Hi, we'd like a small companion rover for our community workshop's visitor evenings. It should come when called, follow whoever it's talking to, speak, play songs and photograph people. We need just one. Our volunteers will build and repair it with hand tools, so swapping a motor, sensor, camera or battery mustn't need a soldering iron. Visitors should be able to see the electronics. Please base it on the Raspberry Pi 4 B and camera v2 from our store. The computer is 85 x 56 mm, with 2.7 mm holes on 58 x 49 and a 40-pin header. The camera is 25 x 24 mm, with 2.2 mm holes on 21 x 12.5 and a 15-way ribbon.

It runs indoors on level floors with joints up to 1 mm high and no door sills. Keep it within 220 mm long, 175 wide and 220 high, and under 1.2 kg. It has to turn round in a 350 mm gap between tables and do 0.5 m/s. The camera should look 80 degrees to each side, 75 up for people standing close, and 50 down. It should notice obstacles straight ahead and at both front corners. Give it 2 W of sound. People will put it down hard, so allow for 5 g.

Our charger is for two-cell 7.4 V lithium packs, 1 A, with a three-way XH balance lead, and the pack should charge without coming out. Count on 10 W on average and 2.3 hours per charge. One switch must stop all the drives. We have about €900 for parts and outside work, and nothing for tooling.

# The design

**What a visitor evening asks of it**

I take 1.0 kg as the working mass. Rolling drag at an assumed 3% of the weight is 1.0 × 9.81 × 0.03 = 0.3 N. The 1 mm floor joint is the harder case. It asks about 1.9 N at the tyres when the driven wheels climb it, and 1.5 N when the caster does. The 5 g landing puts the highest load on the wheel shafts.

**Turning between tables**

Two driven wheels and a ball caster let the rover spin about the middle of its axle. The bumper's corner is the farthest point, 151 mm out, so it sweeps a 302 mm circle. A steered front axle on the same 98 mm wheelbase, with 35 degrees of lock, turns at 98 / tan 35° = 140 mm. Its outer corner then needs about 475 mm, which fails the 350 mm gap.

The wheels are stock 67 x 26 mm mouldings on 1:48 plastic-geared motors. At 200 rpm they give π × 0.067 × 200 / 60 = 0.70 m/s unloaded. Drag takes 6% of the stall torque, which leaves about 0.66 m/s. Stalled, the pair pushes 2 × 0.078 / 0.0335 = 4.7 N. For steady use I allow 0.02 N m each, or 1.2 N together. Motors with encoders would hold a straighter line, but the budget is better spent on the boards, and the camera and rangefinder close the loop.

**Boards go up, not out**

The computer and five add-on boards cover about 220 cm². Laid flat, they would fill nearly two thirds of the permitted footprint outside the wheels, and each would need its own ribbon cable. Stacked on the computer's header they need no such cables, and the top of the stack carries the camera head. The order from below is computer, motor board, expansion board, then the audio board in front and the power board behind, with the servo board on top. There is no shell, so the boards stay in view.

**Two decks, two sheets**

The lower deck is 3 mm acrylic, 178 x 130 mm, laser-cut. It carries motors and caster. Each gearbox is clamped between two T-shaped acrylic holders whose heads bear on the underside of the deck.

The upper deck is 6 mm plywood, 25 mm higher on six brass pillars. It needs countersinks, a 2 mm groove for the rangefinder and wood for the speaker strap's tapping screws. In 3 mm acrylic that groove would leave 1 mm. All its cuts are made from above, so the router needs one set-up.

**A heavy speaker at the back**

The speaker weighs 220 g, most of it in the magnet can. It lies in a fork at the rear of the upper deck, under an aluminium strap. I estimate the centre of mass 28 mm ahead of the axle, so the caster carries 28 / 98 = 29% of the weight. Moving the speaker 120 mm forward would shift that centre by 0.22 × 120 / 1.0 = 26 mm and put over half the weight on the caster, at the cost of tyre grip. The price of the rear position is that the sound goes backward.

**A battery that must pass a tyre**

Two 18650 cells in series suit the charger. The pack sits between speaker and computer and slides out to the left, over the tyre. Upright at this height, its lower cell would hit the tyre by 1.4 mm. Leaning 25 degrees, it clears by 1.5 mm. The box also carries the rear corners of the power board on two columns. The balance plug is parked in a pocket on the lid, within reach of the charger.

**Feeding everything at once**

At their peaks the computer takes 15.3 W, the amplifier 3.6, the motors 15 and the servos 7.8, about 42 W together. With converters at 86%, that is 42 / 0.86 / 6.8 = 7.2 A at the shutdown voltage, inside the 8 A of the pack and main fuse. One 4 A converter makes 5.1 V for computer and sound, another 6 V for motors and servos. The rocker switch sits ahead of both, so it stops every drive.

A sudden reversal could lift the caster, which happens at 9.81 × 28 / 64 = 4.3 m/s², taking the centre of mass as 64 mm up. Each motor bridge therefore limits its current to 1.25 A. That holds the thrust to 4.9 N, or 3.3 m/s² if the geared rotors count as 0.5 kg. That rotor figure is an estimate, so the drive software should ramp its speed as well.

**Looking up at a face**

Two 9 g servos turn the head, one for pan and one for tilt. The moving tilt group weighs about 20 g. Even if all of it sat 30 mm from the axis, it would need 0.006 N m, against 0.06 N m for steady use. The tilt axis has the servo's horn on one side and a 4 mm pin on the other, so the servo doesn't carry the camera overhung. The servos have no brake. Without power, only gear friction holds the head.

**Leads that move and leads that unplug**

The camera ribbon loops round the head to give slack for pan and tilt. It then passes under the battery box, where a foam pad takes its pull. Motor leads end in keyed plugs under the upper deck. Battery and switch use different connectors, so they can't be swapped.

**Making one of each**

Nothing here justifies a mould. Flat pieces are cut from sheet. The battery box, switch box, bumper, yoke, cradle and small posts are sintered in PA12, which allows pockets and bosses without supports. The bumper is painted, and its ribs pass a knock into the edge of the plywood.

**Putting it together**

The upper deck is built up first: pillars, speaker, sensors, bumper, boxes, computer, ribbon, then the boards level by level and the head. The lower chassis is screwed on from below and plugged in, and the wheels are pushed on. For service, the chassis comes off with six screws and two plugs. The main fuse is less handy, since the servo board has to be lifted with the head.

**Check against the brief**

- Size: met, 196 x 154 mm, and 198 mm high at the worst tilt, against 220 x 175 x 220.
- Mass under 1.2 kg: about 1.0 kg by estimate, to be weighed.
- Turning in 350 mm: met, 302 mm.
- 0.5 m/s: about 0.66 m/s calculated, to be tested.
- Joints of 1 mm: 1.9 N plus drag against 4.7 N at stall, to be tested. A 3 mm sill would take about 3.4 N plus drag at the caster and may stop it, and the caster's cup hangs only 4 mm above the floor.
- Camera angles: laid out for 90 degrees each way, 85 up and 65 down. The ribbon and leads must be swept through both ranges, so to be tested.
- Obstacles: a rangefinder looks ahead and an infrared sensor sits in each front corner. Detection is to be tested.
- Sound of 2 W: the amplifier is rated at 2.5 W and the speaker at 5 W. To be tested, since the speaker faces backward and may need a deflector.
- 5 g landing: to be tested. Each wheel takes about 18 N, 17 mm outside its gearbox, which bends the flatted acetal shaft to about 30 MPa. Landing on one wheel doubles that, near acetal's yield of about 65 MPa, so a steel shaft is needed if the test bends this one.
- 2.3 hours at 10 W: 7.4 × 3.4 / 10 = 2.5 hours from a full pack. The low-voltage shutdown may leave 8% unused, which makes 2.3, so to be tested. The buyer must say whether the 10 W includes converter losses. If not, it's 2.0 hours and needs 4 Ah.
- Charging in place: met, the 1 A charger takes the lid's three-way XH plug.
- One switch for all drives: met, it cuts off both converters. Its rating must cover 7.2 A.
- Computer and camera from the store: met. Both are held by their own holes, on 58 x 49 and 21 mm.
- Repair without soldering: met for the named modules, provided that spare motors and battery packs get their plugs beforehand.
- Building with hand tools: met, after soldering the boards, the motor leads and the battery and switch plugs, and melting in two inserts.
- Visible electronics: met, but the boards are open to dust and fingers. That stays open until a clear guard is drawn.
- €900: not costed. Stock wheels and motors, sheet decks and the absence of tooling serve it. The five boards and sintered pieces must be priced first.
- Calling, following, speech, songs and photographs: not shown. The microphones must be drawn and the software written.

design.py (build123d, millimetres) builds the pieces and their assembly, and ends with product, the parts list, where each made piece names the folder of its shop programs. Its other words: bodies: what moves as one, the first standing still; joins: how the copies of a body hold; joints: a tree, each at 0 in the pose drawn; rolls: how it runs on the floor; cables: drawn only; order: each copy with the way it comes from, and how far; show: about six seconds of the product at work; along: threaded on before the wire is fixed; slings: cloth or cord fast to two bodies; bends: pressed aside as the other moves; in_place: wound, tied or threaded where it sits; yearly: how many are made in a year; spec: the ratings, loads, sizes and flows of such a product; drives: what moves each axis; tools: tool points with their payload. Part 1 of 3:

FILE: design.py
"""Raspberry Pi companion rover: two driven wheels, a ball caster, a stack of boards and a pan-tilt camera.

x points forward from the axle, y to the left, z up from the floor.
"""
import math

from build123d import *


# Fastenings
M3_CLEAR, M25_CLEAR, M2_CLEAR = 3.4, 2.7, 2.2
TAP_CLEAR, TAP_PILOT = 2.6, 1.7  # for 2.2 tapping screws
SMALL_PILOT = 1.6  # for 2.0 tapping screws
WOOD_PILOT = 2  # for 2.9 tapping screws
NUT_M2, WAVE_T = 1.6, 0.5
INSERT_D, INSERT_L = 3.5, 4
LEAD_IN = 0.4

# Wheels: the stock moulded TT wheel with its tyre
TYRE_D, TYRE_W, TREAD_DEPTH, TREAD_GAP = 67, 26, 0.8, 0.6
TREAD_BLOCKS, TREAD_SLANT, TREAD_RINGS = 40, 10, (-7.5, -2.5, 2.5, 7.5)
RIM_LIP_D, RIM_SEAT_D, RIM_BORE_D, RIM_LIP = 50, 47, 44, 1.2
SPOKES, SPOKE_DEPTH, HUB_D, HUB_L = 5, 6.5, 9.4, 29.5
DISH_R, DISH_DEPTH, SPOKE_CROWN = 7.5, 1.6, 0.8
HUB_GRIP, TYRE_STRETCH = 0.04, 1.2  # how tight the hub sits on its shaft and the tyre on its rim, on the diameter
AXLE_Z, WHEEL_Y = TYRE_D / 2, 77

# TT gearmotor of the centre-shaft kind
GEAR_FRONT, GEAR_REAR, GEAR_H, GEAR_T, MOTOR_END = 27, -15, 22, 18.8, -38
GEAR_HOLE_X, GEAR_HOLE_PITCH, GEAR_Y = -10.5, 17.5, 27.7
SHAFT_D, SHAFT_FLAT, SHAFT_OUT = 5.4, 3.7, 9
MOTOR_R, MOTOR_TAB, TIE_X, TIE_W, TIE_T = 10.1, (MOTOR_END + 3.75, 5), -29, 2.5, 1

# Lower deck
ACRYLIC = 3
LOWER_TOP = AXLE_Z - GEAR_H / 2
LOWER_Z = LOWER_TOP - ACRYLIC
NOSE_X, NOSE_R, FLARE = 76, 54, 15
LOWER_REAR, LOWER_HALF, LOWER_CORNER = -48, 65, 11
ARCH_FRONT, ARCH_REAR, ARCH_Y = 42, -35, GEAR_Y + GEAR_T + ACRYLIC
HOLDER_W, HOLDER_H, HOLDER_HEAD, HOLDER_HOLE, SLOT_PLAY = 9.5, 27, (19, 4), 3.6, 0.4
HOLDER_YS = (GEAR_Y - ACRYLIC / 2, GEAR_Y + GEAR_T + ACRYLIC / 2)
CASTER_X, CASTER_PITCH, CASTER_BALL, CASTER_FLANGE = 98, 38, 15, 1
CASTER_HOLES = [(CASTER_X + s * CASTER_PITCH / 2, 0) for s in (-1, 1)]
PILLAR_L = 25
PILLARS = [(x, s * y) for x, y in ((14, 16), (43, 45), (114, 29)) for s in (-1, 1)]

# Upper deck
WOOD = 6
DECK_Z = LOWER_TOP + PILLAR_L
DECK_TOP = DECK_Z + WOOD
DECK_REAR, DECK_FRONT, DECK_HALF, DECK_CORNER = -44.5, 130, 50, 8
BAY_X, BAY_HALF = 125, 22  # the bay under the rangefinder's cans
WAIST_X, WAIST_HALF = 30, 49  # room for the tyres
SPARE_HOLE, SPARE_D = (-31, -42), 2.5
LEAD_HOLES, LEAD_HOLE_D = [(23, -43), (42, 1)], 6
MOTOR_SOCKET_AT = (38, 36)  # under the deck
CARD_BAY, CARD_BAY_Y = (22, 17), 31  # a finger's way over the memory card, and how far the deck is cut back under it
SINK_D = 6.8  # takes the head of ISO 10642 M3

# Speaker and its strap
SPEAKER_W, SPEAKER_PITCH, SPEAKER_Z, SPEAKER_SHEET = 73, 58, 67, 0.8
BASKET_R, BASKET_L, BASKET_WINDOWS, WINDOW_TURN, CAN_R, CAN_L = 34, 14.5, 5, 80, 29, 28
ROLL_DEPTH, GASKET_FACE = 2.5, 3  # the surround rolls inward, behind a gasket that ends short of the lower deck's edge
FORK_HALF = math.sqrt(CAN_R**2 - (SPEAKER_Z - DECK_TOP) ** 2)
FORK_END, FORK_MOUTH = -1, 32
NECK_R, BARB, RELIEF_R = 27, (DECK_REAR + BASKET_L - 0.5, 24.2), 2.6  # the fork hooks behind the can's shoulder
STRAP_T, STRAP_W, STRAP_BEND, STRAP_FLAT, STRAP_HALF, STRAP_CORNER, STRAP_X = 1.5, 26, 1.5, 1.5, 42, 3, -30
STRAP_HOLE, STRAP_GAP = (4, 37), 1  # its feet stand off the deck, so that the screws draw it onto the can
STRAP_SCREWS = [(STRAP_X + STRAP_HOLE[0], s * STRAP_HOLE[1]) for s in (-1, 1)]
STRAP_DROP, STRAP_R = SPEAKER_Z - DECK_TOP - STRAP_GAP, CAN_R
STRAP_KNEE = Vector(STRAP_R + STRAP_T + STRAP_BEND, -STRAP_FLAT)  # from the speaker's axis to that of a foot's bend, before the wrap
STRAP_UNDER = math.degrees(math.asin((STRAP_DROP - STRAP_T - STRAP_BEND) / STRAP_KNEE.length) + math.atan2(STRAP_KNEE.Y, STRAP_KNEE.X))  # its wrap below the middle
STRAP_ROOT = STRAP_KNEE.rotate(Axis.Z, -STRAP_UNDER).X
TAG_AT = (13, 10, 35)  # the speaker's terminal board, from the middle of its flange

# Board stack: holes and header as on the Raspberry Pi HAT
PCB, PI_T, PI_LIFT = 1.6, 1.5, 3
HAT_W, HAT_L, NARROW_W, BOARD_R = 56, 65, 30, 3
HAT_X, HAT_Y, NARROW_X = 24.5, 29, 11.5  # half pitches of the holes
PITCH, PIN, PIN_HOLE, BAR, WAYS = 2.54, 0.64, 1.0, 2.5, 20
GRIP, PIN_ROOT, TAIL = 0.02, 0.5, 3  # how tight a contact sits in its socket; how deep a pin is set in its strip; a solder tail's length
SERVO_WAYS = 17  # the servo board's socket ends short of the jack plug
SERVO_ROW = (HAT_X, (WAYS - SERVO_WAYS) * PITCH / 2)
PI_X = 76
REAR_X, AUDIO_X = PI_X - 2 * HAT_X, PI_X + HAT_X - NARROW_X
GAP_MOTOR, GAP_EXPANSION, GAP_POWER, GAP_SERVO = 17, 16, 6, 11
TALL_SOCKET, LOW_SOCKET, PLAIN_SOCKET, STACK_PIN = 13.3, 3.5, 8.5, 10.1
GAP_AUDIO = BAR + TALL_SOCKET
PI_Z = DECK_TOP + PI_LIFT
MOTOR_Z = PI_Z + PI_T + GAP_MOTOR
EXPANSION_Z = MOTOR_Z + PCB + GAP_EXPANSION
AUDIO_Z = EXPANSION_Z + PCB + GAP_AUDIO
POWER_Z = EXPANSION_Z + PCB + GAP_POWER
SERVO_Z = POWER_Z + PCB + GAP_SERVO
HAT_HOLES = [(a * HAT_X, b * HAT_Y) for a in (-1, 1) for b in (-1, 1)]
AUDIO_HOLES = [(a * NARROW_X, b * HAT_Y) for a in (-1, 1) for b in (-1, 1)]
POST_HOLES = [(AUDIO_X - NARROW_X - PI_X, b * HAT_Y) for b in (-1, 1)]
RIGHT_POST, MIDDLE_POST, FRONT_POST = PI_POSTS = [(PI_X - HAT_X, -HAT_Y), (PI_X - HAT_X, HAT_Y), (PI_X + HAT_X, HAT_Y)]
CORNER_POST, REAR_POST = [(REAR_X - HAT_X, s * HAT_Y) for s in (-1, 1)]
PEG_D, PEG_L = 2.2, 1.5  # pegs of the posts
STUD_L, TAPPED_L, LOW_TAPPED_L = 6, 8, 5  # threads of the standoffs
EXPANSION_REAR, SPARE_HEADER_X = -41, -12
CSI_AT, CSI_H = (-16.5, -13), 5.5

# Sockets on their boards: x, y of the pin row and the turn of the mouth from -y
JST_PH = {"pitch": 2, "side": 1.95, "back": 1.35, "front": 6.25, "high": 4.8, "grip": 2.5}
JST_XH = {"pitch": 2.5, "side": 2.45, "back": 2.3, "front": 9.2, "high": 6.1, "grip": 2.5}
XT30 = {"pitch": 5, "side": 2.5, "back": 1, "front": 13.1, "high": 5.2, "grip": 7}
MR30 = {"pitch": 3.5, "side": 2.25, "back": 1, "front": 13.2, "high": 5.2, "grip": 7}
JST_RCY = {"pitch": 2.5, "side": 2.5, "back": 2, "front": 13, "high": 4.4, "grip": 7}
PLUG_IN, PLUG_WALL = 4.5, 0.7
HEAVY_HOLE, JACK_PINS = 2, [(0, 0), (2.4, 2), (7.9, 2)]  # holes for the pins of the XT30, the MR30 and the jack socket
TERMINAL_AT, TERMINAL_POLES, TERMINAL_PITCH = (-22.5, -9, 270), 6, 5
SPARE_PINS_AT = [(-12, -29.5, 90), (15, -29.5, 90)]
RANGE_AT, RIGHT_IR_AT, LEFT_IR_AT = (6, -19, 0), (-4, -19, 0), (14, 26, 180)
GROVE_AT = [(-8.7, y, 270) for y in (-3, 8.5, 20)]
MUTE_PINS = (1, 3)  # ground and signal of the amplifier's mute lead, pin for pin at both ends
JACK_AT, JACK_AXIS = (-13.5, -21.5, 270), 7
FEED_AT = (-15, -23.3, 0)
BATTERY_AT, SWITCH_AT, MUTE_AT = (-14.3, 19.4, 180), (1.2, 19.4, 180), (15, 26.2, 180)
SPEAKER_AT, LINE_AT, LINK_AT, LINK_WAYS = (-21.7, 0, 270), (-21.7, -9, 270), (19, 0), 5
SERVO_PLUGS_AT = [(-15.5, -21), (-15.5, -7)]  # under the servo board, with their joints behind the head's base

# Battery and its box: the pack leans back, so that it slides out over the left tyre
PACK, PACK_X, PACK_Z, PACK_LEAN = (19, 68, 37), 22.5, 77.5, 25
PACK_PLAY, WALL, LID_T, LID_BOSS = 0.6, 1.8, 2, 6.5
PAD_D, PAD_T, PAD_ROOM = 15, 3, 2
CELL_OFF = (PACK[2] - PACK[0]) / 2
BOX_HALF_Y, COLUMN = (PACK[1] + PAD_ROOM) / 2, 7
BOX_SCREWS = [(10, -30), (10, 30)]
LID_SCREWS = [(-14, 0), (14, 0)]
HOLSTER_TOP, HOLSTER_WALL, HOLSTER_PLAY = -9, 1.5, 0.3  # the lid's pocket for the pack's charging plug

# Switch box
SWITCH_X, SWITCH_Y, SWITCH_BOX_W, SWITCH_FOOT, SWITCH_WALL = PI_X, 46, 20, 5, 1.6
SWITCH_PROFILE = [(-36, 0), (-36, 24), (8.5, 24), (17, 17), (23, 14.5), (29.5, 8), (29.5, 0)]
SWITCH_BOLT, SWITCH_SCREW = (25, -2), (-16, -2)  # the rear one comes from below
ROCKER_X, ROCKER_HOLE, SWITCH_FLOOR = -23.5, (19.4, 13.1), 3

BUMPER_ROWS = [  # z, rear x, front x, half width, corner radius, bow of the front
    (44, 109, 146, 52.5, 9, 5), (50, 109, 147.5, 52.5, 9, 5), (56, 109.5, 146.5, 52.3, 9, 5), (60, 110.5, 144.5, 50.5, 9, 4), (64, 112, 141, 46, 8, 3),
    (68, 113.5, 137, 37.5, 7, 2), (71, 115, 134, 31, 6, 1.5), (73.2, 116.5, 131.5, 24.5, 5, 1), (74, 119, 129, 18, 4.5, 0.5)]
BUMPER_WALL, BUMPER_PLAY, BUMPER_X = 1.6, 0.3, 126
HOOD_X, BAND_X, BAND_Z, BRIDGE_Y, BRIDGE_W = 130.5, 140.5, 56.5, 30, 6  # the hood's front edge, the band's rear edge and top, and the bridges between them
SEAM_W, SEAM_DEPTH, SEAM_XS, SEAM_Y = 0.6, 0.3, (114, 128), 24
BUMPER_SCREWS = [(114.5, -19), (114.5, 19)]
RANGE_X, RANGE_Z, RANGE_W, RANGE_H, CAN_PITCH, SONAR_D, SONAR_L = 118.4, 61.5, 45, 20, 26, 16, 12
GROOVE_W, GROOVE_L = 2, 47.5
IR_AT, IR_LIFT, IR_SOCKET_AT, TRIMMER_AT = [(123.5, -39.5), (123.5, 39.5)], 3, (-6, 0, 270), (6, -3.5)
IR_NOTCH = [(7.5, -1), (7.5, 5.5), (4.4, 10)]  # half widths and heights: it narrows over the sensor's board to its socket, and leaves the shoulder its wall

# Micro servo, 9 g; its origin is the seat of its ears
SERVO_L, SERVO_W, SERVO_UP, SERVO_DOWN, SERVO_END = 22.8, 12.2, 6.8, 15.9, 6.1
EAR_SPAN, EAR_T, EAR_PITCH, COLLAR_D, COLLAR_H = 32.3, 2.5, 27.8, 11.6, 4
SERVO_MID, SERVO_LEAD_Z = SERVO_END - SERVO_L / 2, 4 - SERVO_DOWN
SPLINE_D, SPLINE_TEETH, SPLINE_TOP = 4.8, 21, 13.8
HORN_FACE, HORN_T, HORN_HUB_D, HORN_REACH, HORN_TIP_D, HORN_HOLE = 15, 1.5, 7.2, 13.5, 4.4, 10
EAR_HOLES = [SERVO_MID + s * EAR_PITCH / 2 for s in (-1, 1)]

# Head
PAN_X, PAN_Z, TILT_REACH, TILT_RISE = 35, 141, 28.5, 21.5
TILT_NOW, TILT_UP, TILT_DOWN, PAN_HALF = 12, 85, 65, 90
BASE_X, BASE_SIZE, BASE_PITCH, BASE_BOSS = -4, (33, 37, 3), (26, 30), 6.5
BASE_Z = SERVO_Z + PCB
BASE_EDGE, TAIL_ROOM = 1.5, 2.4  # its sides are bevelled beside the jack plug; room round the link's solder joints
BASE_HOLES = [(BASE_X + a * BASE_PITCH[0] / 2, b * BASE_PITCH[1] / 2) for a in (-1, 1) for b in (-1, 1)]
HEAD_HOLES = [(PAN_X - REAR_X + x, y) for x, y in BASE_HOLES]
YOKE_HALF, YOKE_T, YOKE_REAR, YOKE_FRONT, YOKE_LOW, YOKE_HIGH, YOKE_EYE_R = 19, 3.2, -12.5, 23, -4.5, 8, 5.8
YOKE_SCREWS, YOKE_SEAT = [(-9.3, 4.2), (19.9, 4.2)], 7
PIVOT_D, PLAY, SEAT_PLAY, YOKE_GAP = 4, 0.5, 0.15, 0.6
TILT_SEAT = HORN_FACE - YOKE_HALF
CRADLE_BACK, CRADLE_T, CRADLE_SEAT, CRADLE_LOW, CRADLE_HIGH = 6.5, 2.2, 13.5, -9, 27
LENS_UP, CAMERA_PITCH, CAMERA_SIZE, CAMERA_T = 10.5, (21, 12.5), (25, 24), 1  # Raspberry Pi camera
PLATE_W, PLATE_LOW, PLATE_HOLES = 28, -13.5, [(s * CAMERA_PITCH[0] / 2, y) for y in (0, CAMERA_PITCH[1]) for s in (-1, 1)]
CAMERA_SCREW_SEAT, CAMERA_GAP = 10, 1.6
CAMERA_BACK = CRADLE_SEAT + ACRYLIC
FRONT_PLATE_BACK = CAMERA_BACK + CAMERA_T + CAMERA_GAP
RIBBON_W, RIBBON_T, RIBBON_TAIL, RIBBON_BEHIND, RIBBON_IN, RIBBON_STEPS = 16, 0.3, 9, 1.4, -5.5, 3
RIBBON_WAY = [  # its free loops: the middle line, and the way across
    ((81, 0, 150.5), (-0.35, 0.95, -0.05)), ((78.5, -2, 142), (-0.65, 0.75, 0)), ((69, -9.5, 136.5), (-0.65, 0.75, -0.05)), ((51, -23, 137.5), (-0.45, 0.65, -0.6)),
    ((33.5, -28.5, 145), (-0.5, 0.45, -0.7)), ((21, -26.5, 153.5), (-0.55, 0.25, -0.8)), ((12, -19.5, 162), (-0.6, 0.1, -0.8)), ((5.5, -6.5, 168), (-0.65, 0.05, -0.75)),
    ((4, 9.5, 170), (-0.7, 0.05, -0.75)), ((8.5, 26.5, 166.5), (-0.7, 0.05, -0.7)), ((19, 39.5, 157), (-0.7, 0, -0.75)), ((34, 41.5, 143.5), (-0.65, -0.15, -0.75)),
    ((48, 32.5, 133.5), (-0.65, -0.15, -0.75)), ((57.5, 16.5, 128), (-0.45, -0.05, -0.9)), ((61, -4, 126.5), (-0.5, 0.05, -0.85)), ((55.5, -25, 130.5), (-0.6, -0.05, -0.8)),
    ((42, -38.5, 139.5), (-0.45, -0.15, -0.85)), ((25, -42, 148.5), (-0.4, -0.3, -0.85)), ((4, -33, 155.5), (-0.45, -0.35, -0.8)), ((-17, -11.5, 157), (-0.5, -0.4, -0.75)),
    ((-24.5, 6.5, 151), (-0.7, -0.45, -0.55)), ((-21.5, 15, 140.5), (-0.95, -0.1, -0.35)), ((-15, 16, 124.5), (-0.6, 0.65, -0.35))]
# From there it runs down behind the battery, under a foam pad on the deck and up over the computer, where one fold at 45 degrees turns it to its socket
RIBBON_Y, RIBBON_BEND, FOLD_R, FOLD_Z, FOLD_STEPS = 16, 4, 2, 64, 6
RIBBON_RUN = [(-7, 105), (3, 90), (3, DECK_TOP + RIBBON_T / 2), (36, DECK_TOP + RIBBON_T / 2), (43, FOLD_Z), (46, FOLD_Z)]  # x and z
RIBBON_PAD_AT = (PACK_X + CELL_OFF * math.sin(math.radians(PACK_LEAN)), RIBBON_Y, DECK_TOP + RIBBON_T + PAD_ROOM)

UP = (Align.CENTER, Align.CENTER, Align.MIN)
CUT = Mode.SUBTRACT
X, Y, Z = Vector(1, 0, 0), Vector(0, 1, 0), Vector(0, 0, 1)
SIDES = (-1, 1)

# Frames of the head
PAN = Location((PAN_X, 0, PAN_Z))
TILT_AT = (PAN_X + TILT_REACH, 0, PAN_Z + TILT_RISE)
HEAD = Location(TILT_AT, (0, -TILT_NOW, 0))
PAN_SERVO = PAN * Rot(0, 180, 0)
TILT_SERVO = HEAD * Location(Plane((0, TILT_SEAT, 0), x_dir=-Z, z_dir=-Y))
TILT_HORN = Location(Plane(Vector(TILT_AT) + Y * TILT_SEAT, x_dir=-X, z_dir=-Y))


def lens_plane(ahead):
    """Square to the lens, that far ahead of the tilt axis, in the cradle's frame."""
    return Location(Plane((ahead, 0, LENS_UP), x_dir=Y, z_dir=X))


def block(x0, x1, y0, y1, z0, z1, mode=Mode.ADD):
    with Locations(((x0 + x1) / 2, (y0 + y1) / 2, (z0 + z1) / 2)):
        Box(abs(x1 - x0), abs(y1 - y0), abs(z1 - z0), mode=mode)


def rod(d, start, way, length, mode=Mode.ADD):
    with Locations(Location(Plane(start, z_dir=way))):
        Cylinder(d / 2, length, align=UP, mode=mode)


def corners(sketch, *points):
    """The sketch's vertices nearest to these points."""
    return [sketch.vertices().sort_by_distance((x, y, 0))[0] for x, y in points]


# Chassis


def make_lower_deck():
    flare = math.radians(FLARE)
    tangent = (NOSE_X + NOSE_R * math.sin(flare), NOSE_R * math.cos(flare))
    widest = tangent[1] + (tangent[0] - ARCH_FRONT) * math.tan(flare)
    with BuildPart() as deck:
        with BuildSketch() as plan:
            with BuildLine():
                RadiusArc(tangent, (NOSE_X + NOSE_R, 0), NOSE_R)
                Polyline(tangent, (ARCH_FRONT, widest), (ARCH_FRONT, ARCH_Y), (ARCH_REAR, ARCH_Y), (ARCH_REAR, LOWER_HALF), (LOWER_REAR, LOWER_HALF), (LOWER_REAR, 0))
                mirror(about=Plane.XZ)
            make_face()
            fillet(corners(plan, (LOWER_REAR, LOWER_HALF), (LOWER_REAR, -LOWER_HALF)), LOWER_CORNER)
            fillet(corners(plan, *[(x, s * y) for x in (ARCH_FRONT, ARCH_REAR) for y in (ARCH_Y, LOWER_HALF) for s in SIDES]), 1)
            with Locations(*[(GEAR_HOLE_X, s * y) for y in HOLDER_YS for s in SIDES]):  # slots for the holders
                Rectangle(HOLDER_W + SLOT_PLAY, ACRYLIC + SLOT_PLAY, mode=CUT)
            with Locations(*[(GEAR_HOLE_X, s * (HOLDER_YS[0] - 7.5)) for s in SIDES]):  # room for a spanner at the lower nuts
                RectangleRounded(20, 12, 1.5, mode=CUT)
            with Locations(*[(TIE_X, s * (GEAR_Y + GEAR_T / 2)) for s in SIDES]):  # room for the motors' cable ties
                SlotOverall(12, TIE_W + 2, rotation=90, mode=CUT)
            with Locations(*BUMPER_SCREWS):  # a driver's way to the bumper
                Circle(3, mode=CUT)
            with Locations(*PILLARS, *CASTER_HOLES):
                Circle(M3_CLEAR / 2, mode=CUT)
        extrude(amount=ACRYLIC)
    return deck.part


def make_motor_holder():
    with BuildPart() as holder:
        with BuildSketch() as plan:
            Rectangle(HOLDER_W, HOLDER_H, align=(Align.CENTER, Align.MIN))
            Rectangle(*HOLDER_HEAD, align=(Align.CENTER, Align.MAX))
            fillet(plan.vertices().group_by(Axis.Y)[-1] + plan.vertices().group_by(Axis.Y)[0], 1.5)
            with Locations(*[(0, AXLE_Z - LOWER_Z + s * GEAR_HOLE_PITCH / 2) for s in SIDES]):
                Circle(HOLDER_HOLE / 2, mode=CUT)
        extrude(amount=ACRYLIC)
    return holder.part


SWITCH_BOLT_AT, SWITCH_SCREW_AT = [(SWITCH_X + x, SWITCH_Y + y) for x, y in (SWITCH_BOLT, SWITCH_SCREW)]
DECK_HOLES = {
    M3_CLEAR: PILLARS + IR_AT + [SWITCH_BOLT_AT],
    M25_CLEAR: PI_POSTS + BUMPER_SCREWS + BOX_SCREWS + [SWITCH_SCREW_AT],
    WOOD_PILOT: STRAP_SCREWS,
    SPARE_D: [SPARE_HOLE],
    LEAD_HOLE_D: LEAD_HOLES}
GROOVE_AT, GROOVE_DEPTH = (RANGE_X + PCB / 2, 0), DECK_TOP - (RANGE_Z - RANGE_H / 2)


def upper_deck_plan():
    with BuildSketch() as plan:
        with BuildLine():
            Polyline((FORK_END, 0), (FORK_END, FORK_HALF), (BARB[0], FORK_HALF), BARB, (DECK_REAR, FORK_MOUTH), (DECK_REAR, DECK_HALF),
                     (-WAIST_X - 5, DECK_HALF), (-WAIST_X, WAIST_HALF), (WAIST_X, WAIST_HALF), (WAIST_X + 5, DECK_HALF),
                     (DECK_FRONT, DECK_HALF), (DECK_FRONT, BAY_HALF + 5), (BAY_X, BAY_HALF - 3), (BAY_X, 0))
            mirror(about=Plane.XZ)
        make_face()
        for point, radius in (((DECK_FRONT, DECK_HALF), DECK_CORNER), ((DECK_REAR, DECK_HALF), 1.5), ((FORK_END, FORK_HALF), 3), ((BAY_X, BAY_HALF - 3), 4),
                              ((-WAIST_X, WAIST_HALF), 10), ((WAIST_X, WAIST_HALF), 10)):
            fillet(corners(plan, point, (point[0], -point[1])), radius)
        with Locations(*[(BARB[0] + RELIEF_R, s * FORK_HALF) for s in SIDES]):
            Circle(RELIEF_R, mode=CUT)
        with Locations((PI_X, CARD_BAY_Y)):  # a finger gets under the memory card
            RectangleRounded(CARD_BAY[0] - 2, DECK_HALF, 6, align=(Align.CENTER, Align.MIN), mode=CUT)
    return plan.sketch


def make_upper_deck():
    with BuildPart() as deck:
        extrude(upper_deck_plan(), amount=WOOD, dir=Z)
        for d, places in DECK_HOLES.items():
            with Locations(*[(x, y, WOOD) for x, y in places]):
                Hole(d / 2)
        with Locations(*[(x, y, WOOD) for x, y in PILLARS]):
            CounterSinkHole(M3_CLEAR / 2, SINK_D / 2, counter_sink_angle=90)
        with BuildSketch(Plane.XY.offset(WOOD)):  # the rangefinder stands in this groove
            with Locations(GROOVE_AT):
                SlotOverall(GROOVE_L, GROOVE_W, rotation=90)
        extrude(amount=-GROOVE_DEPTH, mode=CUT)
    return deck.part


def make_caster_cup():
    drop = LOWER_Z - CASTER_BALL / 2
    with BuildPart() as cup:
        with BuildSketch():
            Circle(13)
            SlotCenterToCenter(CASTER_PITCH, 10)
            with GridLocations(CASTER_PITCH, 0, 2, 1):
                Circle(M3_CLEAR / 2, mode=CUT)
        extrude(amount=-CASTER_FLANGE)
        rod(22, (0, 0, 0), -Z, drop + 3.5)
        fillet(cup.edges().group_by(Axis.Z)[0], 3)
        with Locations((0, 0, -drop)):
            Sphere(CASTER_BALL / 2 + 0.04, mode=CUT)
    return cup.part


def make_caster_ball():
    with BuildPart() as ball:
        Sphere(CASTER_BALL / 2)
    return ball.part


# Wheel drives: the gearbox's inner side lies on z = 0, the shaft is the z axis


def make_gearbox():
    middle = GEAR_T / 2
    with BuildPart() as box:
        block(GEAR_REAR, GEAR_FRONT, -GEAR_H / 2, GEAR_H / 2, 0, GEAR_T)
        fillet(box.edges().filter_by(Axis.Z).group_by(Axis.X)[-1], 4)
        fillet(box.faces().sort_by(Axis.Z)[-1].edges() + box.faces().sort_by(Axis.Z)[0].edges(), 0.8)
        with BuildSketch(Plane.XY.offset(middle + 2)):  # seam of the two halves
            with Locations(((GEAR_REAR + GEAR_FRONT) / 2, 0)):
                Rectangle(50, 50)
                RectangleRounded(GEAR_FRONT - GEAR_REAR - 0.5, GEAR_H - 0.5, 3.7, mode=CUT)
        extrude(amount=0.3, mode=CUT)
        with BuildSketch(Plane.YZ.offset(GEAR_REAR + 1)):  # neck that holds the motor
            with Locations((0, middle)):
                Circle(GEAR_H / 2 - 0.2)
                Rectangle(GEAR_H, 16.8, mode=Mode.INTERSECT)
        extrude(amount=-10)
        rod(9, (0, 0, GEAR_T), Z, 0.4)
        for s in SIDES:
            rod(3.1, (GEAR_HOLE_X, s * GEAR_HOLE_PITCH / 2, 0), Z, GEAR_T, CUT)
        rod(SHAFT_D + 0.1, (0, 0, 0), Z, GEAR_T + 1, CUT)
    return box.part


def make_drive_motor():
    with BuildPart() as motor:
        with BuildSketch(Plane.YZ.offset(GEAR_REAR - 9)):
            with Locations((0, GEAR_T / 2)):
                Circle(MOTOR_R)
                Rectangle(21, 15.1, mode=Mode.INTERSECT)
        extrude(amount=MOTOR_END - GEAR_REAR + 11.5)
        rod(9, (MOTOR_END + 0.8, 0, GEAR_T / 2), X, 2)  # rear bearing
        with Locations(*[(MOTOR_TAB[0], s * MOTOR_TAB[1], 0) for s in SIDES]):  # solder tabs
            Box(0.5, 2, 2, align=UP)
    return motor.part


def make_motor_capacitor():  # across the tabs
    x, y = MOTOR_TAB
    with BuildPart() as capacitor:
        block(x - 0.25, x + 0.25, -y - 1, y + 1, -0.5, 0)
        rod(5, (x - 1, 0, -0.2), -Z, 2.3)
    return capacitor.part


def make_cable_tie():  # holds the leads to the motor
    with BuildPart() as tie:
        with BuildSketch(Plane.YZ.offset(TIE_X)):
            with Locations((0, GEAR_T / 2)):
                Circle(MOTOR_R + TIE_T)
                with Locations((0, -MOTOR_R - 1.8)):
                    Rectangle(4.5, 3.6)
                Circle(MOTOR_R, mode=CUT)
        extrude(amount=TIE_W / 2, both=True)
    return tie.part


def make_motor_strap():
    with BuildPart() as strap:
        block(MOTOR_END, GEAR_REAR - 3, -2.7, 2.7, 0.2, GEAR_T - 0.2)
        block(MOTOR_END + 0.8, 0, -3, 3, 1, GEAR_T - 1, CUT)
    return strap.part


def make_drive_shaft():
    with BuildPart() as shaft:
        with BuildSketch(Plane.XY.offset(-SHAFT_OUT)):
            Circle(SHAFT_D / 2)
            Rectangle(SHAFT_FLAT, SHAFT_D, mode=Mode.INTERSECT)
        extrude(amount=GEAR_T + 2 * SHAFT_OUT)
        rod(SHAFT_D, (0, 0, 0), Z, GEAR_T)
        rod(SMALL_PILOT, (0, 0, GEAR_T + SHAFT_OUT), -Z, 6, CUT)  # its end is cored
    return shaft.part


SHAFT_DEPTH = WHEEL_Y - GEAR_Y - GEAR_T - SHAFT_OUT  # from the wheel's face to the shaft's tip


def make_rim():
    lip, seat, bore, hub, crown = RIM_LIP_D / 2, RIM_SEAT_D / 2, RIM_BORE_D / 2, HUB_D / 2, -SPOKE_CROWN
    with BuildPart() as rim:
        with BuildSketch(Plane.XZ):
            with BuildLine():
                Spline((0, crown - DISH_DEPTH), (DISH_R, crown), (bore - 1, -2.6), tangents=((1, 0), (1, -0.2)))
                Polyline((bore - 1, -2.6), (bore + 0.6, 0), (lip, 0), (lip, -RIM_LIP), (seat, -RIM_LIP), (seat, RIM_LIP - TYRE_W),
                         (lip, RIM_LIP - TYRE_W), (lip, -TYRE_W), (bore, -TYRE_W), (bore, -SPOKE_DEPTH), (hub + 1.5, -SPOKE_DEPTH), (hub, -SPOKE_DEPTH - 3),
                         (hub, -HUB_L), (0, -HUB_L), (0, crown - DISH_DEPTH))
            make_face()
        revolve(axis=Axis.Z)
        with BuildSketch(mode=Mode.PRIVATE) as window:
            Polygon((10, 0), (24, -16.5), (24, 16.5), align=None)
            Circle(bore - 1.2, mode=Mode.INTERSECT)
            fillet(window.vertices().sort_by(Axis.X)[0], 6)
            fillet(window.vertices().filter_by(lambda v: abs(v.Y) > 8), 0.8)
        with BuildSketch():
            with PolarLocations(0, SPOKES, start_angle=90 + 180 / SPOKES):
                add(window.sketch)
        extrude(amount=-SPOKE_DEPTH, mode=CUT)
        with BuildSketch(Plane.XY.offset(-HUB_L)):  # bore for the TT gearmotor's flatted shaft
            Circle((SHAFT_D - HUB_GRIP) / 2)
            Rectangle(SHAFT_FLAT - HUB_GRIP, HUB_D, mode=Mode.INTERSECT)
        extrude(amount=HUB_L - SHAFT_DEPTH, mode=CUT)
        chamfer(rim.faces().sort_by(Axis.Z)[0].inner_wires()[0].edges(), LEAD_IN)
    return rim.part


def tyre_section(less):
    """Half of the tyre's section, radius along x, with its tread that much lower."""
    crown, half, lip, seat = TYRE_D / 2 - less, TYRE_W / 2, (RIM_LIP_D - TYRE_STRETCH) / 2, (RIM_SEAT_D - TYRE_STRETCH) / 2
    with BuildSketch() as section:
        with BuildLine():
            Spline((crown, 0), (crown - 0.7, 7), (crown - 2.5, half - 2), (crown - 5.5, half), tangents=((0, 1), (-1, 0.1)))
            Polyline((crown - 5.5, half), (lip, half - 0.2), (lip, half - RIM_LIP), (seat, half - RIM_LIP), (seat, 0), (crown, 0))
        make_face()
    return section.sketch


def make_tyre():
    outer, floor = tyre_section(0), tyre_section(TREAD_DEPTH)
    with BuildPart() as groove:
        with BuildSketch(Plane.XZ):
            with Locations((TYRE_D / 2, 0.7)):
                Rectangle(8, TYRE_W / 2, align=(Align.CENTER, Align.MIN))
            add(floor, mode=CUT)
        extrude(amount=TREAD_GAP / 2, both=True)
    with BuildPart() as tyre:
        with BuildSketch(Plane.XZ):
            add(outer)
            mirror(about=Plane.XZ)
            with Locations((RIM_SEAT_D / 2, 0)):  # hollow inside
                RectangleRounded(12, TYRE_W - 8, 4, mode=CUT)
            with Locations(*[(TYRE_D / 2 - z * z / 70, z) for z in TREAD_RINGS]):
                Rectangle(2 * TREAD_DEPTH - 0.3, TREAD_GAP, mode=CUT)
        revolve(axis=Axis.Z)
        with PolarLocations(0, TREAD_BLOCKS):
            with Locations(Rot(TREAD_SLANT, 0, 0), Rot(0, 0, 180 / TREAD_BLOCKS) * Rot(180 - TREAD_SLANT, 0, 0)):
                add(groove.part, mode=CUT)
    return tyre.part


# Speaker: the back of its flange lies on x = 0, and it sounds toward -x


def make_speaker_frame():
    t = SPEAKER_SHEET
    with BuildPart() as frame:
        with BuildSketch():
            Polygon((0, BASKET_R), (2, BASKET_R - 1), (BASKET_L, NECK_R), (BASKET_L, 12), (BASKET_L - t, 12), (BASKET_L - t, NECK_R - t),
                    (2, BASKET_R - 1 - t), (0, BASKET_R - t), align=None)
        revolve(axis=Axis.X)
        with BuildSketch(Plane.XY.offset(20), mode=Mode.PRIVATE) as window:
            with Locations((7.3, 0)):
                RectangleRounded(11.8, 29, 1.5)
        with Locations(*[Rot(WINDOW_TURN + k * 360 / BASKET_WINDOWS, 0, 0) for k in range(BASKET_WINDOWS)]):
            add(extrude(window.sketch, amount=20, mode=Mode.PRIVATE), mode=CUT)
        with BuildSketch(Plane.YZ):
            RectangleRounded(SPEAKER_W, SPEAKER_W, 7)
        extrude(amount=-1.8)
        with BuildSketch(Plane.YZ.offset(-t)):  # the flange's edge is turned up
            RectangleRounded(SPEAKER_W - 2 * t, SPEAKER_W - 2 * t, 7 - t)
        extrude(amount=-3, mode=CUT)
        with BuildSketch(Plane.YZ):
            Circle(BASKET_R - t)
            with PolarLocations(SPEAKER_PITCH / math.sqrt(2) - 1, 4, start_angle=45):
                SlotOverall(4.6, 3.2)
        extrude(amount=-t, mode=CUT)
    return frame.part


def make_speaker_can():
    with BuildPart() as can:
        rod(2 * CAN_R, (BASKET_L, 0, 0), X, CAN_L)
        fillet(can.edges().sort_by(Axis.X)[-1], 2)
    return can.part


def make_speaker_cone():
    with BuildPart() as cone:
        with BuildSketch():
            with BuildLine():
                for x in (-SPEAKER_SHEET, -SPEAKER_SHEET - 0.5):
                    Line((x, BASKET_R + 1.2), (x, BASKET_R - 1.5))
                    ThreePointArc((x, BASKET_R - 1.5), (x + ROLL_DEPTH, BASKET_R - 5), (x, BASKET_R - 8.5))
                    Line((x, BASKET_R - 8.5), (x + 12.5, 10))
                    ThreePointArc((x + 12.5, 10), (x + 9.5, 5), (x + 8.7, 0))
                Line((-SPEAKER_SHEET, BASKET_R + 1.2), (-SPEAKER_SHEET - 0.5, BASKET_R + 1.2))
                Line((8.7 - SPEAKER_SHEET, 0), (8.2 - SPEAKER_SHEET, 0))
            make_face()
        revolve(axis=Axis.X)
    return cone.part


def make_speaker_gasket():
    with BuildPart() as gasket:
        with BuildSketch(Plane.YZ.offset(-GASKET_FACE)):
            Circle(BASKET_R + 1.5)
            Circle(BASKET_R - 1.3, mode=CUT)
        extrude(amount=GASKET_FACE - SPEAKER_SHEET - 0.5)
    return gasket.part


def make_speaker_terminals():
    x, y, z = TAG_AT
    with BuildPart() as terminals:
        block(0, x + 3, y - 6, y + 6, z - 1, z + 0.5)
        for s in SIDES:
            block(x - 0.25, x + 0.25, y + s * 3 - 1.4, y + s * 3 + 1.4, z, z + 8)
    return terminals.part


def make_speaker_plug():
    with BuildPart() as plug:
        block(-4, 4, -6, 6, 0, 24)
        chamfer(plug.edges().filter_by(Axis.Z), 1)
        for s in SIDES:
            block(GRIP - 0.25, 0.25 - GRIP, s * 3 - 1.4, s * 3 + 1.4, 0, 8, CUT)
    return plug.part


def make_speaker_strap():
    centre, out = Vector(0, STRAP_DROP), Vector(1, 0).rotate(Axis.Z, -STRAP_UNDER)
    with BuildPart() as strap:
        with BuildSketch(Plane.YZ):
            with BuildLine():
                for t in (0, STRAP_T):
                    waist = centre + out * (STRAP_R + t)
                    RadiusArc((0, STRAP_DROP + STRAP_R + t), waist, STRAP_R + t)
                    knee = waist + out.rotate(Axis.Z, -90) * STRAP_FLAT
                    Line(waist, knee)
                    RadiusArc(knee, (STRAP_ROOT, t), -(STRAP_BEND + STRAP_T - t))
                    Line((STRAP_ROOT, t), (STRAP_HALF, t))
                Line((STRAP_HALF, 0), (STRAP_HALF, STRAP_T))
                mirror(about=Plane.YZ)
            make_face()
        extrude(amount=STRAP_W, dir=X)
        fillet(strap.edges().filter_by(Axis.Z).filter_by(lambda e: abs(e.center().Y) > STRAP_HALF - 0.1), STRAP_CORNER)
        for s in SIDES:
            rod(M3_CLEAR, (STRAP_HOLE[0], s * STRAP_HOLE[1], 0), Z, STRAP_T, CUT)
    return strap.part


# Battery and switch


def pack_outline(more):
    """The two cells from their end, that much larger all round."""
    with BuildSketch() as outline:
        SlotOverall(PACK[2] + 2 * more, PACK[0] + 2 * more, rotation=90)
    return outline.sketch


def make_battery():
    with BuildPart() as pack:
        extrude(pack_outline(0), amount=PACK[1])
        fillet(pack.edges().filter_by(Plane.XY), 1)
    return pack.part


BOX_MOUTH = Pos(0, BOX_HALF_Y, PACK_Z - DECK_TOP) * Rot(0, -PACK_LEAN, 0) * Rot(90, 0, 0)  # its z runs into the box


def make_battery_box():
    post_x, post_top, middle = REAR_POST[0] - PACK_X, POWER_Z - DECK_TOP, PACK_Z - DECK_TOP
    rear, front, wide = post_x - COLUMN / 2, post_x + COLUMN / 2, BOX_HALF_Y - HAT_Y + COLUMN / 2
    mouth = Plane(BOX_MOUTH)
    with BuildPart() as box:
        extrude(BOX_MOUTH * pack_outline(PACK_PLAY + WALL), amount=2 * BOX_HALF_Y + WALL, dir=-Y)
        with BuildSketch(Plane.XZ.offset(-BOX_HALF_Y), Plane.XZ.offset(BOX_HALF_Y - wide)):  # feet, and columns under the power board
            Polygon((rear, 0), (12, 0), (12, 12), (0, middle), (-5, middle + 14), (front, middle + 14), (front, post_top), (rear, post_top), align=None)
        extrude(amount=wide)
        with BuildSketch(mouth):
            with Locations(*LID_SCREWS):
                Circle(LID_BOSS / 2)
        extrude(amount=wide)
        rod(PAD_D + 1, Vector(RIBBON_PAD_AT) - Vector(PACK_X, 0, DECK_TOP), Z, 12)  # seat of the pad that holds the ribbon
        extrude(BOX_MOUTH * pack_outline(PACK_PLAY), amount=2 * BOX_HALF_Y, dir=-Y, mode=CUT)
        chamfer(box.faces().sort_by(Axis.Y)[-1].inner_wires()[0].edges(), LEAD_IN)
        for s in SIDES:
            rod(INSERT_D, (post_x, s * HAT_Y, post_top), -Z, 7.5, CUT)
        chamfer(box.edges().filter_by(GeomType.CIRCLE).group_by(Axis.Z)[-1], LEAD_IN)
        for x, y in LID_SCREWS:
            rod(TAP_PILOT, mouth.from_local_coords((x, y)), -Y, 7, CUT)
        for x, y in BOX_SCREWS:
            rod(TAP_PILOT, (x - PACK_X, y, 0), Z, 8.5, CUT)
    return box.part


def make_battery_lid():
    half, deep = half_width(JST_XH, 3) - PLUG_WALL + HOLSTER_PLAY, JST_XH["high"] + HOLSTER_PLAY
    with BuildPart() as lid:
        with BuildSketch():
            add(pack_outline(PACK_PLAY + WALL))
            SlotCenterToCenter(LID_SCREWS[1][0] - LID_SCREWS[0][0], LID_BOSS)
            with Locations(*LID_SCREWS):
                Circle(TAP_CLEAR / 2, mode=CUT)
            with Locations((0, PACK[2] / 2)):  # the leads come out here
                RectangleRounded(9, 20, 2, mode=CUT)
        extrude(amount=-LID_T)
        block(-half - HOLSTER_WALL, half + HOLSTER_WALL, HOLSTER_TOP - PLUG_IN - HOLSTER_PLAY - HOLSTER_WALL, HOLSTER_TOP, -LID_T - deep - HOLSTER_WALL, -LID_T)
        block(-half, half, HOLSTER_TOP - PLUG_IN - HOLSTER_PLAY, HOLSTER_TOP, -LID_T - deep, -LID_T, CUT)  # takes the nose of a JST XH plug
    return lid.part


def make_foam_pad():
    with BuildPart() as pad:
        rod(PAD_D, (0, 0, 0), Z, PAD_T)
    return pad.part


def make_switch_box():
    (rear, top), half, (bay, bay_high) = SWITCH_PROFILE[1], SWITCH_BOX_W / 2, CARD_BAY
    with BuildPart() as box:
        with BuildSketch(Plane.XZ) as side:
            Polygon(*reversed(SWITCH_PROFILE), align=None)
            fillet(side.vertices().filter_by(lambda v: v.Y > 1), 2)
            RectangleRounded(bay, 2 * bay_high, 4, mode=CUT)  # it bridges the way to the memory card
        extrude(amount=half, both=True)
        block(rear + SWITCH_WALL, -bay / 2 - SWITCH_WALL, SWITCH_WALL - half, half - SWITCH_WALL, SWITCH_FLOOR, top - SWITCH_WALL, CUT)
        with Locations((ROCKER_X, 0, top)):  # cut-out of a 21 x 15 rocker switch
            Box(*ROCKER_HOLE, 3 * SWITCH_WALL, mode=CUT)
        block(rear, rear + 2, 1, half - SWITCH_WALL, 6, 17, CUT)  # for the leads
        rod(5.5, (*SWITCH_SCREW, 0), Z, 10)
        rod(TAP_PILOT, (*SWITCH_SCREW, 0), Z, 8.5, CUT)
        rod(M3_CLEAR, (*SWITCH_BOLT, 0), Z, top, CUT)
        rod(7, (*SWITCH_BOLT, SWITCH_FOOT), Z, top, CUT)
    return box.part


def make_main_switch():
    with BuildPart() as switch:
        block(-10.5, 10.5, -7.5, 7.5, 0, 2)
        block(-9.5, 9.5, -6.35, 6.35, -11, 0)
        for s in SIDES:
            block(s * 3.1, s * 3.9, -2.4, 2.4, -17.1, -11)
        with BuildSketch(Plane.XZ):
            Polygon((-8.3, 2), (8.3, 2), (8.3, 3.1), (-8.3, 5.1), align=None)
        extrude(amount=5, both=True)
    return switch.part


# Bumper and its sensors


def bumper_body(wall):
    """The bumper's outer body, or with a wall the room inside it."""
    sections = []
    for k, (z, rear, front, half, radius, bow) in enumerate(BUMPER_ROWS):
        level = z - DECK_TOP - wall * (k / (len(BUMPER_ROWS) - 1) if k else 1)
        back, nose, side = rear + wall - BUMPER_X, front - wall - BUMPER_X, half - wall
        with BuildSketch(Plane.XY.offset(level)) as section:
            with BuildLine():
                Polyline((nose - bow, side), (back, side), (back, -side), (nose - bow, -side))
                ThreePointArc((nose - bow, -side), (nose, 0), (nose - bow, side))
            make_face()
            fillet(section.vertices().group_by(Axis.X)[-1], radius - wall)
            fillet(section.vertices().group_by(Axis.X)[0], 4 - wall)
        sections.append(section.sketch)
    return loft(sections)


def make_bumper():
    outer, room, core = bumper_body(0), bumper_body(BUMPER_WALL), bumper_body(BUMPER_WALL / 2)
    card, low = RANGE_X - BUMPER_X, BUMPER_ROWS[0][0] - DECK_TOP
    with BuildPart(mode=Mode.PRIVATE) as ribs:
        for s in SIDES:  # guides of the rangefinder and bosses
            block(card - 3, card + 5, s * 21.4, s * 25, 0, 25)
            block(-18, card, s * 15.5, s * 23, 0, 25)
            block(DECK_FRONT - BUMPER_X, 25, s * (BAY_HALF + 5), s * (BAY_HALF + 9.5), -WOOD, 0)  # a knock goes into the deck's edge
        block(BAND_X - BUMPER_X, 25, -DECK_HALF - 2, DECK_HALF + 2, low, BAND_Z - DECK_TOP - 0.3)  # the band is solid
        add(core, mode=Mode.INTERSECT)
    with BuildPart(mode=Mode.PRIVATE) as seams:
        for s in SIDES:
            block(-25, HOOD_X - BUMPER_X + 1, s * SEAM_Y, s * (SEAM_Y + SEAM_W), 2, 25)
            for x in SEAM_XS:
                block(x - BUMPER_X, x - BUMPER_X + SEAM_W, s * (DECK_HALF - 4), s * (DECK_HALF + 5), low - 1, 25)
        add(bumper_body(SEAM_DEPTH), mode=CUT)
    with BuildPart() as bumper:
        add(outer)
        add(seams.part, mode=CUT)
        add(room, mode=CUT)
        add(ribs.part)
        block(-25, DECK_FRONT - BUMPER_X, -DECK_HALF - BUMPER_PLAY, DECK_HALF + BUMPER_PLAY, low, 0, CUT)  # it sits over the deck's nose
        with BuildSketch(Plane.XZ):  # the skirts rise toward the rear
            Polygon((-25, low), (4, low), (-11, low + 3), (-15, 0.5), (-25, 0.5), align=None)
        skirts = extrude(amount=60, both=True, mode=Mode.PRIVATE)
        add(skirts - Box(80, 2 * DECK_HALF - 8, 40, mode=Mode.PRIVATE), mode=CUT)
        block(card - BUMPER_PLAY, card + PCB + BUMPER_PLAY, -RANGE_W / 2 - BUMPER_PLAY, RANGE_W / 2 + BUMPER_PLAY, 0, RANGE_Z + RANGE_H / 2 - DECK_TOP + PLAY, CUT)
        with BuildSketch(Plane.YZ.offset(HOOD_X - BUMPER_X)):  # openings for the cans and the corner sensors
            with Locations((0, BAND_Z - DECK_TOP)):
                RectangleRounded(2 * BRIDGE_Y - BRIDGE_W, 30, 4, align=(Align.CENTER, Align.MIN))
                with GridLocations(2 * BRIDGE_Y + BRIDGE_W + 30, 0, 2, 1):
                    RectangleRounded(30, 30, 2, align=(Align.CENTER, Align.MIN))
        extrude(amount=25, mode=CUT)
        with BuildSketch(mode=Mode.PRIVATE) as notch:
            Polygon(*IR_NOTCH, *[(-half, z) for half, z in reversed(IR_NOTCH)], align=None)
            fillet(notch.vertices().filter_by(lambda v: v.Y > 0), 2)
        with BuildSketch(Plane.YZ.offset(-25)):  # the leads come in at the back
            RectangleRounded(14, 22, 2)
            with Locations(*[(y, 0) for x, y in IR_AT]):
                add(notch.sketch)
        extrude(amount=14, mode=CUT)
        for x, y in BUMPER_SCREWS:
            rod(TAP_PILOT, (x - BUMPER_X, y, 0), Z, 8.5, CUT)
        for x, y in IR_AT:  # a driver's way to the sensor's trimmer
            rod(4, (x + TRIMMER_AT[0] - BUMPER_X, y + TRIMMER_AT[1], IR_LIFT), Z, 25, CUT)
    return bumper.part

def make_rangefinder_board():
    with BuildPart() as board:
        Box(RANGE_W, RANGE_H, PCB, align=UP)
        for s in SIDES:
            block(s * 8, s * 13, -5, 5, -1.5, 0)  # its chips
    return board.part


def make_rangefinder_cans():
    with BuildPart() as cans:
        for s in SIDES:
            rod(SONAR_D, (s * CAN_PITCH / 2, 0, PCB), Z, SONAR_L)
            rod(SONAR_D - 2.6, (s * CAN_PITCH / 2, 0, PCB + SONAR_L - 1), Z, 1, CUT)
        with BuildSketch(Plane.XY.offset(PCB)):  # crystal
            with Locations((0, 7)):
                SlotOverall(10, 4)
        extrude(amount=3.5)
    return cans.part


def make_rangefinder_mesh():
    with BuildPart() as mesh:
        for s in SIDES:
            rod(SONAR_D - 2.6, (s * CAN_PITCH / 2, 0, PCB + SONAR_L - 1), Z, 0.6)
    return mesh.part


def make_corner_sensor_board():
    with BuildPart() as board:
        block(-12.5, 15, -7, 7, 0, PCB)
        fillet(board.edges().filter_by(Axis.Z).group_by(Axis.X)[-1], 4)
        with Locations((*TRIMMER_AT, PCB)):
            Box(5, 5, 2.5, align=UP)
        block(3.5, 8.5, 1, 6, PCB, PCB + 1.5)  # comparator
        rod(3.2, (0, 0, 0), Z, PCB, CUT)
    return board.part


def make_corner_sensor_lamps():
    with BuildPart() as lamps:
        for s in SIDES:
            rod(5, (9, s * 3.2, PCB + 2.5), X, 7.5)
            block(9, 10, s * 1.7, s * 4.7, PCB, PCB + 1)  # its legs
        fillet(lamps.edges().filter_by(GeomType.CIRCLE).group_by(Axis.X)[-1], 2.4)
    return lamps.part


# Computer: Raspberry Pi 4 B, with the origin under the middle of its holes
PI_EDGE = HAT_L / 2 - 85
PORT_FACE, USB_XS, USB_W, USB_H, NET_X = PI_EDGE - 2.5, (-19, -1), 14.4, 15.8, 17.8
USB_MOUTHS = (PI_T + 4, PI_T + 12.3)


def header_pins(x=0, rows=2, ways=WAYS):
    return [(x + (r - (rows - 1) / 2) * PITCH, ((ways - 1) / 2 - k) * PITCH) for k in range(ways) for r in range(rows)]


def make_computer_board():
    with BuildPart() as board:
        with BuildSketch():
            with Locations((0, (PI_EDGE + HAT_L / 2) / 2)):
                RectangleRounded(HAT_W, HAT_L / 2 - PI_EDGE, BOARD_R)
            with Locations(*HAT_HOLES):
                Circle(M25_CLEAR / 2, mode=CUT)
        extrude(amount=PI_T)
    return board.part


def make_computer_shells():
    with BuildPart() as shells:
        for x in USB_XS:
            block(x - USB_W / 2, x + USB_W / 2, PORT_FACE, PORT_FACE + 0.6, PI_T, PI_T + USB_H + 0.4)
            block(x - 6.7, x + 6.7, PORT_FACE, PORT_FACE + 17.5, PI_T, PI_T + USB_H)
            for z in USB_MOUTHS:  # USB A
                block(x - 6.25, x + 6.25, PORT_FACE, PORT_FACE + 9.5, z - 2.8, z + 2.8, CUT)
            for s in SIDES:
                block(x + s * 2.2, x + s * 4.2, PORT_FACE + 1.5, PORT_FACE + 7, PI_T + USB_H - 0.3, PI_T + USB_H, CUT)
        block(NET_X - 8, NET_X + 8, PORT_FACE, PORT_FACE + 21.3, PI_T, PI_T + 13.5)
        block(NET_X - 6.5, NET_X + 6.5, PORT_FACE, PORT_FACE + 15, PI_T + 1.2, PI_T + 11.8, CUT)
        for y, wide in ((21.3, 9), (6.5, 6.5), (-7, 6.5)):  # USB C and two micro HDMI
            block(-HAT_W / 2 - 1, -HAT_W / 2 + 6.3, y - wide / 2, y + wide / 2, PI_T, PI_T + 3.2)
            block(-HAT_W / 2 - 1, -HAT_W / 2 + 4, y - wide / 2 + 0.4, y + wide / 2 - 0.4, PI_T + 0.4, PI_T + 2.8, CUT)
        block(-3, 12, -4.2, 10.8, PI_T, PI_T + 2.4)  # processor
        block(8, 20, 15, 25.5, PI_T, PI_T + 1.6)  # radio
    return shells.part


def make_computer_plastics():
    x, y = CSI_AT
    with BuildPart() as plastics:
        block(HAT_X - PITCH, HAT_X + PITCH, -WAYS * PITCH / 2, WAYS * PITCH / 2, PI_T, PI_T + BAR)
        add(make_computer_pins(), mode=CUT)
        for usb in USB_XS:
            for z in USB_MOUTHS:
                block(usb - 6.25, usb + 6.25, PORT_FACE + 2.5, PORT_FACE + 9.5, z - 2.8, z + 2.8)
                block(usb - 6, usb + 6, PORT_FACE + 2.5, PORT_FACE + 8.5, z - 2.5, z + 0.4, CUT)
        for z in USB_MOUTHS:
            block(USB_XS[0] - 5.5, USB_XS[0] + 5.5, PORT_FACE + 0.5, PORT_FACE + 2.5, z + 0.4, z + 2.2)
        block(NET_X - 6.5, NET_X + 6.5, PORT_FACE + 0.2, PORT_FACE + 15, PI_T + 1.2, PI_T + 11.8)
        block(NET_X - 5.9, NET_X + 5.9, PORT_FACE, PORT_FACE + 14, PI_T + 4, PI_T + 11, CUT)  # RJ45
        block(NET_X - 3, NET_X + 3, PORT_FACE, PORT_FACE + 14, PI_T + 1.8, PI_T + 4, CUT)
        block(x - 10.5, x + 10.5, y - 2, y + 2, PI_T, PI_T + CSI_H)  # camera socket
        block(x - RIBBON_W / 2, x + RIBBON_W / 2, y - RIBBON_T / 2, y + RIBBON_T / 2, PI_T + 1, PI_T + CSI_H, CUT)
        block(-10.5, 10.5, 26.5, 30.5, PI_T, PI_T + CSI_H)  # display socket
        block(-HAT_W / 2, -15.5, -25, -18, PI_T, PI_T + 6)  # sound socket
        block(-3, 12, -17.5, -7.5, PI_T, PI_T + 1)  # memory
        for chip in (-4, 9):
            block(chip - 4, chip + 4, -30.5, -22.5, PI_T, PI_T + 1)
        block(-5.5, 5.5, 20, 35, -1.3, 0)  # memory card
    return plastics.part


def make_computer_usb_tongues():
    with BuildPart() as tongues:
        for z in USB_MOUTHS:
            block(USB_XS[1] - 5.5, USB_XS[1] + 5.5, PORT_FACE + 0.5, PORT_FACE + 2.5, z + 0.4, z + 2.2)
    return tongues.part


def pin_rows(places, low, high, side=PIN):
    with BuildPart() as pins:
        with Locations(*[(x, y, low) for x, y in places]):
            Box(side, side, high - low, align=UP)
    return pins.part


def make_computer_pins():
    return pin_rows(header_pins(HAT_X), PI_T, PI_T + BAR + 6)


# Add-on boards, bare


def bare_board(rear, front, screws, pins, heavy_pins=()):
    with BuildPart() as board:
        with BuildSketch():
            with Locations(((rear + front) / 2, 0)):
                RectangleRounded(front - rear, HAT_L, BOARD_R)
            with Locations(*screws):
                Circle(M25_CLEAR / 2, mode=CUT)
            with Locations(*pins):
                Circle(PIN_HOLE / 2, mode=CUT)
            if heavy_pins:
                with Locations(*heavy_pins):
                    Circle(HEAVY_HOLE / 2, mode=CUT)
        extrude(amount=PCB)
    return board.part


def make_motor_board():
    spare_pins = [(x + along, y) for x, y, turn in SPARE_PINS_AT for across, along in header_pins(0, 1, 3)]
    return bare_board(-HAT_W / 2, HAT_W / 2, HAT_HOLES, header_pins(HAT_X) + spare_pins)


def make_expansion_board():
    return bare_board(EXPANSION_REAR, HAT_W / 2, HAT_HOLES + POST_HOLES, header_pins(HAT_X) + header_pins(SPARE_HEADER_X) + header_pins(-HAT_X))


def make_audio_board():
    return bare_board(-NARROW_W / 2, NARROW_W / 2, AUDIO_HOLES, header_pins(NARROW_X), [(JACK_AT[0] + x, JACK_AT[1] + y) for x, y in JACK_PINS])


def make_power_board():
    poles = [(BATTERY_AT[0] + s * XT30["pitch"] / 2, BATTERY_AT[1]) for s in SIDES] + [(SWITCH_AT[0] + k * MR30["pitch"], SWITCH_AT[1]) for k in (-1, 0, 1)]
    return bare_board(-HAT_W / 2, HAT_W / 2, HAT_HOLES, header_pins(HAT_X) + header_pins(LINK_AT[0], 1, LINK_WAYS), poles)


def make_servo_board():
    servo_pins = [(x, y + along) for x, y in SERVO_PLUGS_AT for across, along in header_pins(0, 1, 3)]
    return bare_board(-HAT_W / 2, HAT_W / 2, HAT_HOLES + HEAD_HOLES, header_pins(HAT_X)[:2 * SERVO_WAYS] + header_pins(LINK_AT[0], 1, LINK_WAYS) + servo_pins)


def make_board_post():
    with BuildPart() as post:
        with BuildSketch(Plane.XZ):
            with BuildLine():
                Spline((3.5, 0), (5, 3.5), (4.3, 9), (2.6, GAP_AUDIO))
                Polyline((2.6, GAP_AUDIO), (0, GAP_AUDIO), (0, 0), (3.5, 0))
            make_face()
        revolve(axis=Axis.Z)
        rod(PEG_D, (0, 0, -PEG_L), Z, GAP_AUDIO + 2 * PEG_L)
        chamfer(post.edges().group_by(Axis.Z)[0] + post.edges().group_by(Axis.Z)[-1], LEAD_IN)
    return post.part


def make_corner_block():
    with BuildPart() as corner:
        with BuildSketch():
            RectangleRounded(COLUMN, COLUMN, 1)
            Circle(1.5, mode=CUT)
        extrude(amount=GAP_SERVO)
        chamfer(corner.faces().sort_by(Axis.Z)[-1].inner_wires()[0].edges(), LEAD_IN)
    return corner.part


# Headers and sockets of 2.54 pitch: the board's underside lies on z = 0


def socket_strip(high, rows=2, ways=WAYS):
    with BuildPart() as strip:
        block(-rows * PITCH / 2, rows * PITCH / 2, -ways * PITCH / 2, ways * PITCH / 2, -high, 0)
        add(pin_rows(header_pins(0, rows, ways), -high, 0, PIN - GRIP), mode=CUT)
    return strip.part


def socket_tails(rows=2, ways=WAYS):
    return pin_rows(header_pins(0, rows, ways), -PIN_ROOT, TAIL)


def header_bar(rows=2, ways=WAYS):
    with BuildPart() as bar:
        block(-rows * PITCH / 2, rows * PITCH / 2, -ways * PITCH / 2, ways * PITCH / 2, PCB, PCB + BAR)
        add(pin_rows(header_pins(0, rows, ways), PCB, PCB + BAR, PIN - GRIP), mode=CUT)
    return bar.part


def header_contacts(high, rows=2, ways=WAYS):
    return pin_rows(header_pins(0, rows, ways), -0.8, PCB + BAR + high)


def make_spare_pin_bar():
    with BuildPart() as bar:
        block(-PITCH / 2, PITCH / 2, -1.5 * PITCH, 1.5 * PITCH, 0, BAR)
        add(pin_rows(header_pins(0, 1, 3), 0, BAR, PIN - GRIP), mode=CUT)
    return bar.part


def make_servo_header():  # angled, under its board, with its pins toward -x
    with BuildPart() as header:
        block(-4, -1.5, -1.5 * PITCH, 1.5 * PITCH, -PITCH, 0)
        for x, y in header_pins(0, 1, 3):
            block(-10, PIN / 2, y - PIN / 2, y + PIN / 2, -(PITCH + PIN) / 2, -(PITCH - PIN) / 2)
            block(-PIN / 2, PIN / 2, y - PIN / 2, y + PIN / 2, -PITCH / 2, TAIL)
    return header.part


def make_servo_plug():
    with BuildPart() as plug:
        block(-18, -4, -1.5 * PITCH, 1.5 * PITCH, -PITCH - 0.1, -0.1)
        chamfer(plug.edges().filter_by(Axis.X).group_by(Axis.Z)[0], 0.6)
        for x, y in header_pins(0, 1, 3):
            block(-10.5, -4, y - PIN / 2 + GRIP, y + PIN / 2 - GRIP, -(PITCH + PIN) / 2, -(PITCH - PIN) / 2, CUT)
    return plug.part


# Sockets for leads: they stand on z = 0 with the pin row along x and the mouth toward -y


def half_width(family, ways):
    return (ways - 1) * family["pitch"] / 2 + family["side"]


def lead_socket(family, ways):
    half, mouth, high = half_width(family, ways), -family["front"], family["high"]
    with BuildPart() as socket:
        block(-half, half, mouth, family["back"], 0, high)
        block(PLUG_WALL - half, half - PLUG_WALL, mouth, mouth + PLUG_IN, PLUG_WALL, high - PLUG_WALL, CUT)
        block(-1, 1, mouth, mouth + PLUG_IN, high / 2, high, CUT)  # keyway
        for k in range(ways):  # slots for the legs
            x = (k - (ways - 1) / 2) * family["pitch"]
            block(x - 0.5, x + 0.5, 0, family["back"], 0, high - 1.2, CUT)
    return socket.part


def lead_plug(family, ways):
    half, mouth, high = half_width(family, ways), -family["front"], family["high"]
    with BuildPart() as plug:
        block(PLUG_WALL - half - GRIP, half - PLUG_WALL + GRIP, mouth, mouth + PLUG_IN, PLUG_WALL, high - PLUG_WALL)
        block(-0.9, 0.9, mouth, mouth + PLUG_IN, high / 2, high)  # key
        block(-half, half, mouth - family["grip"], mouth, PLUG_WALL / 2, high)
    return plug.part
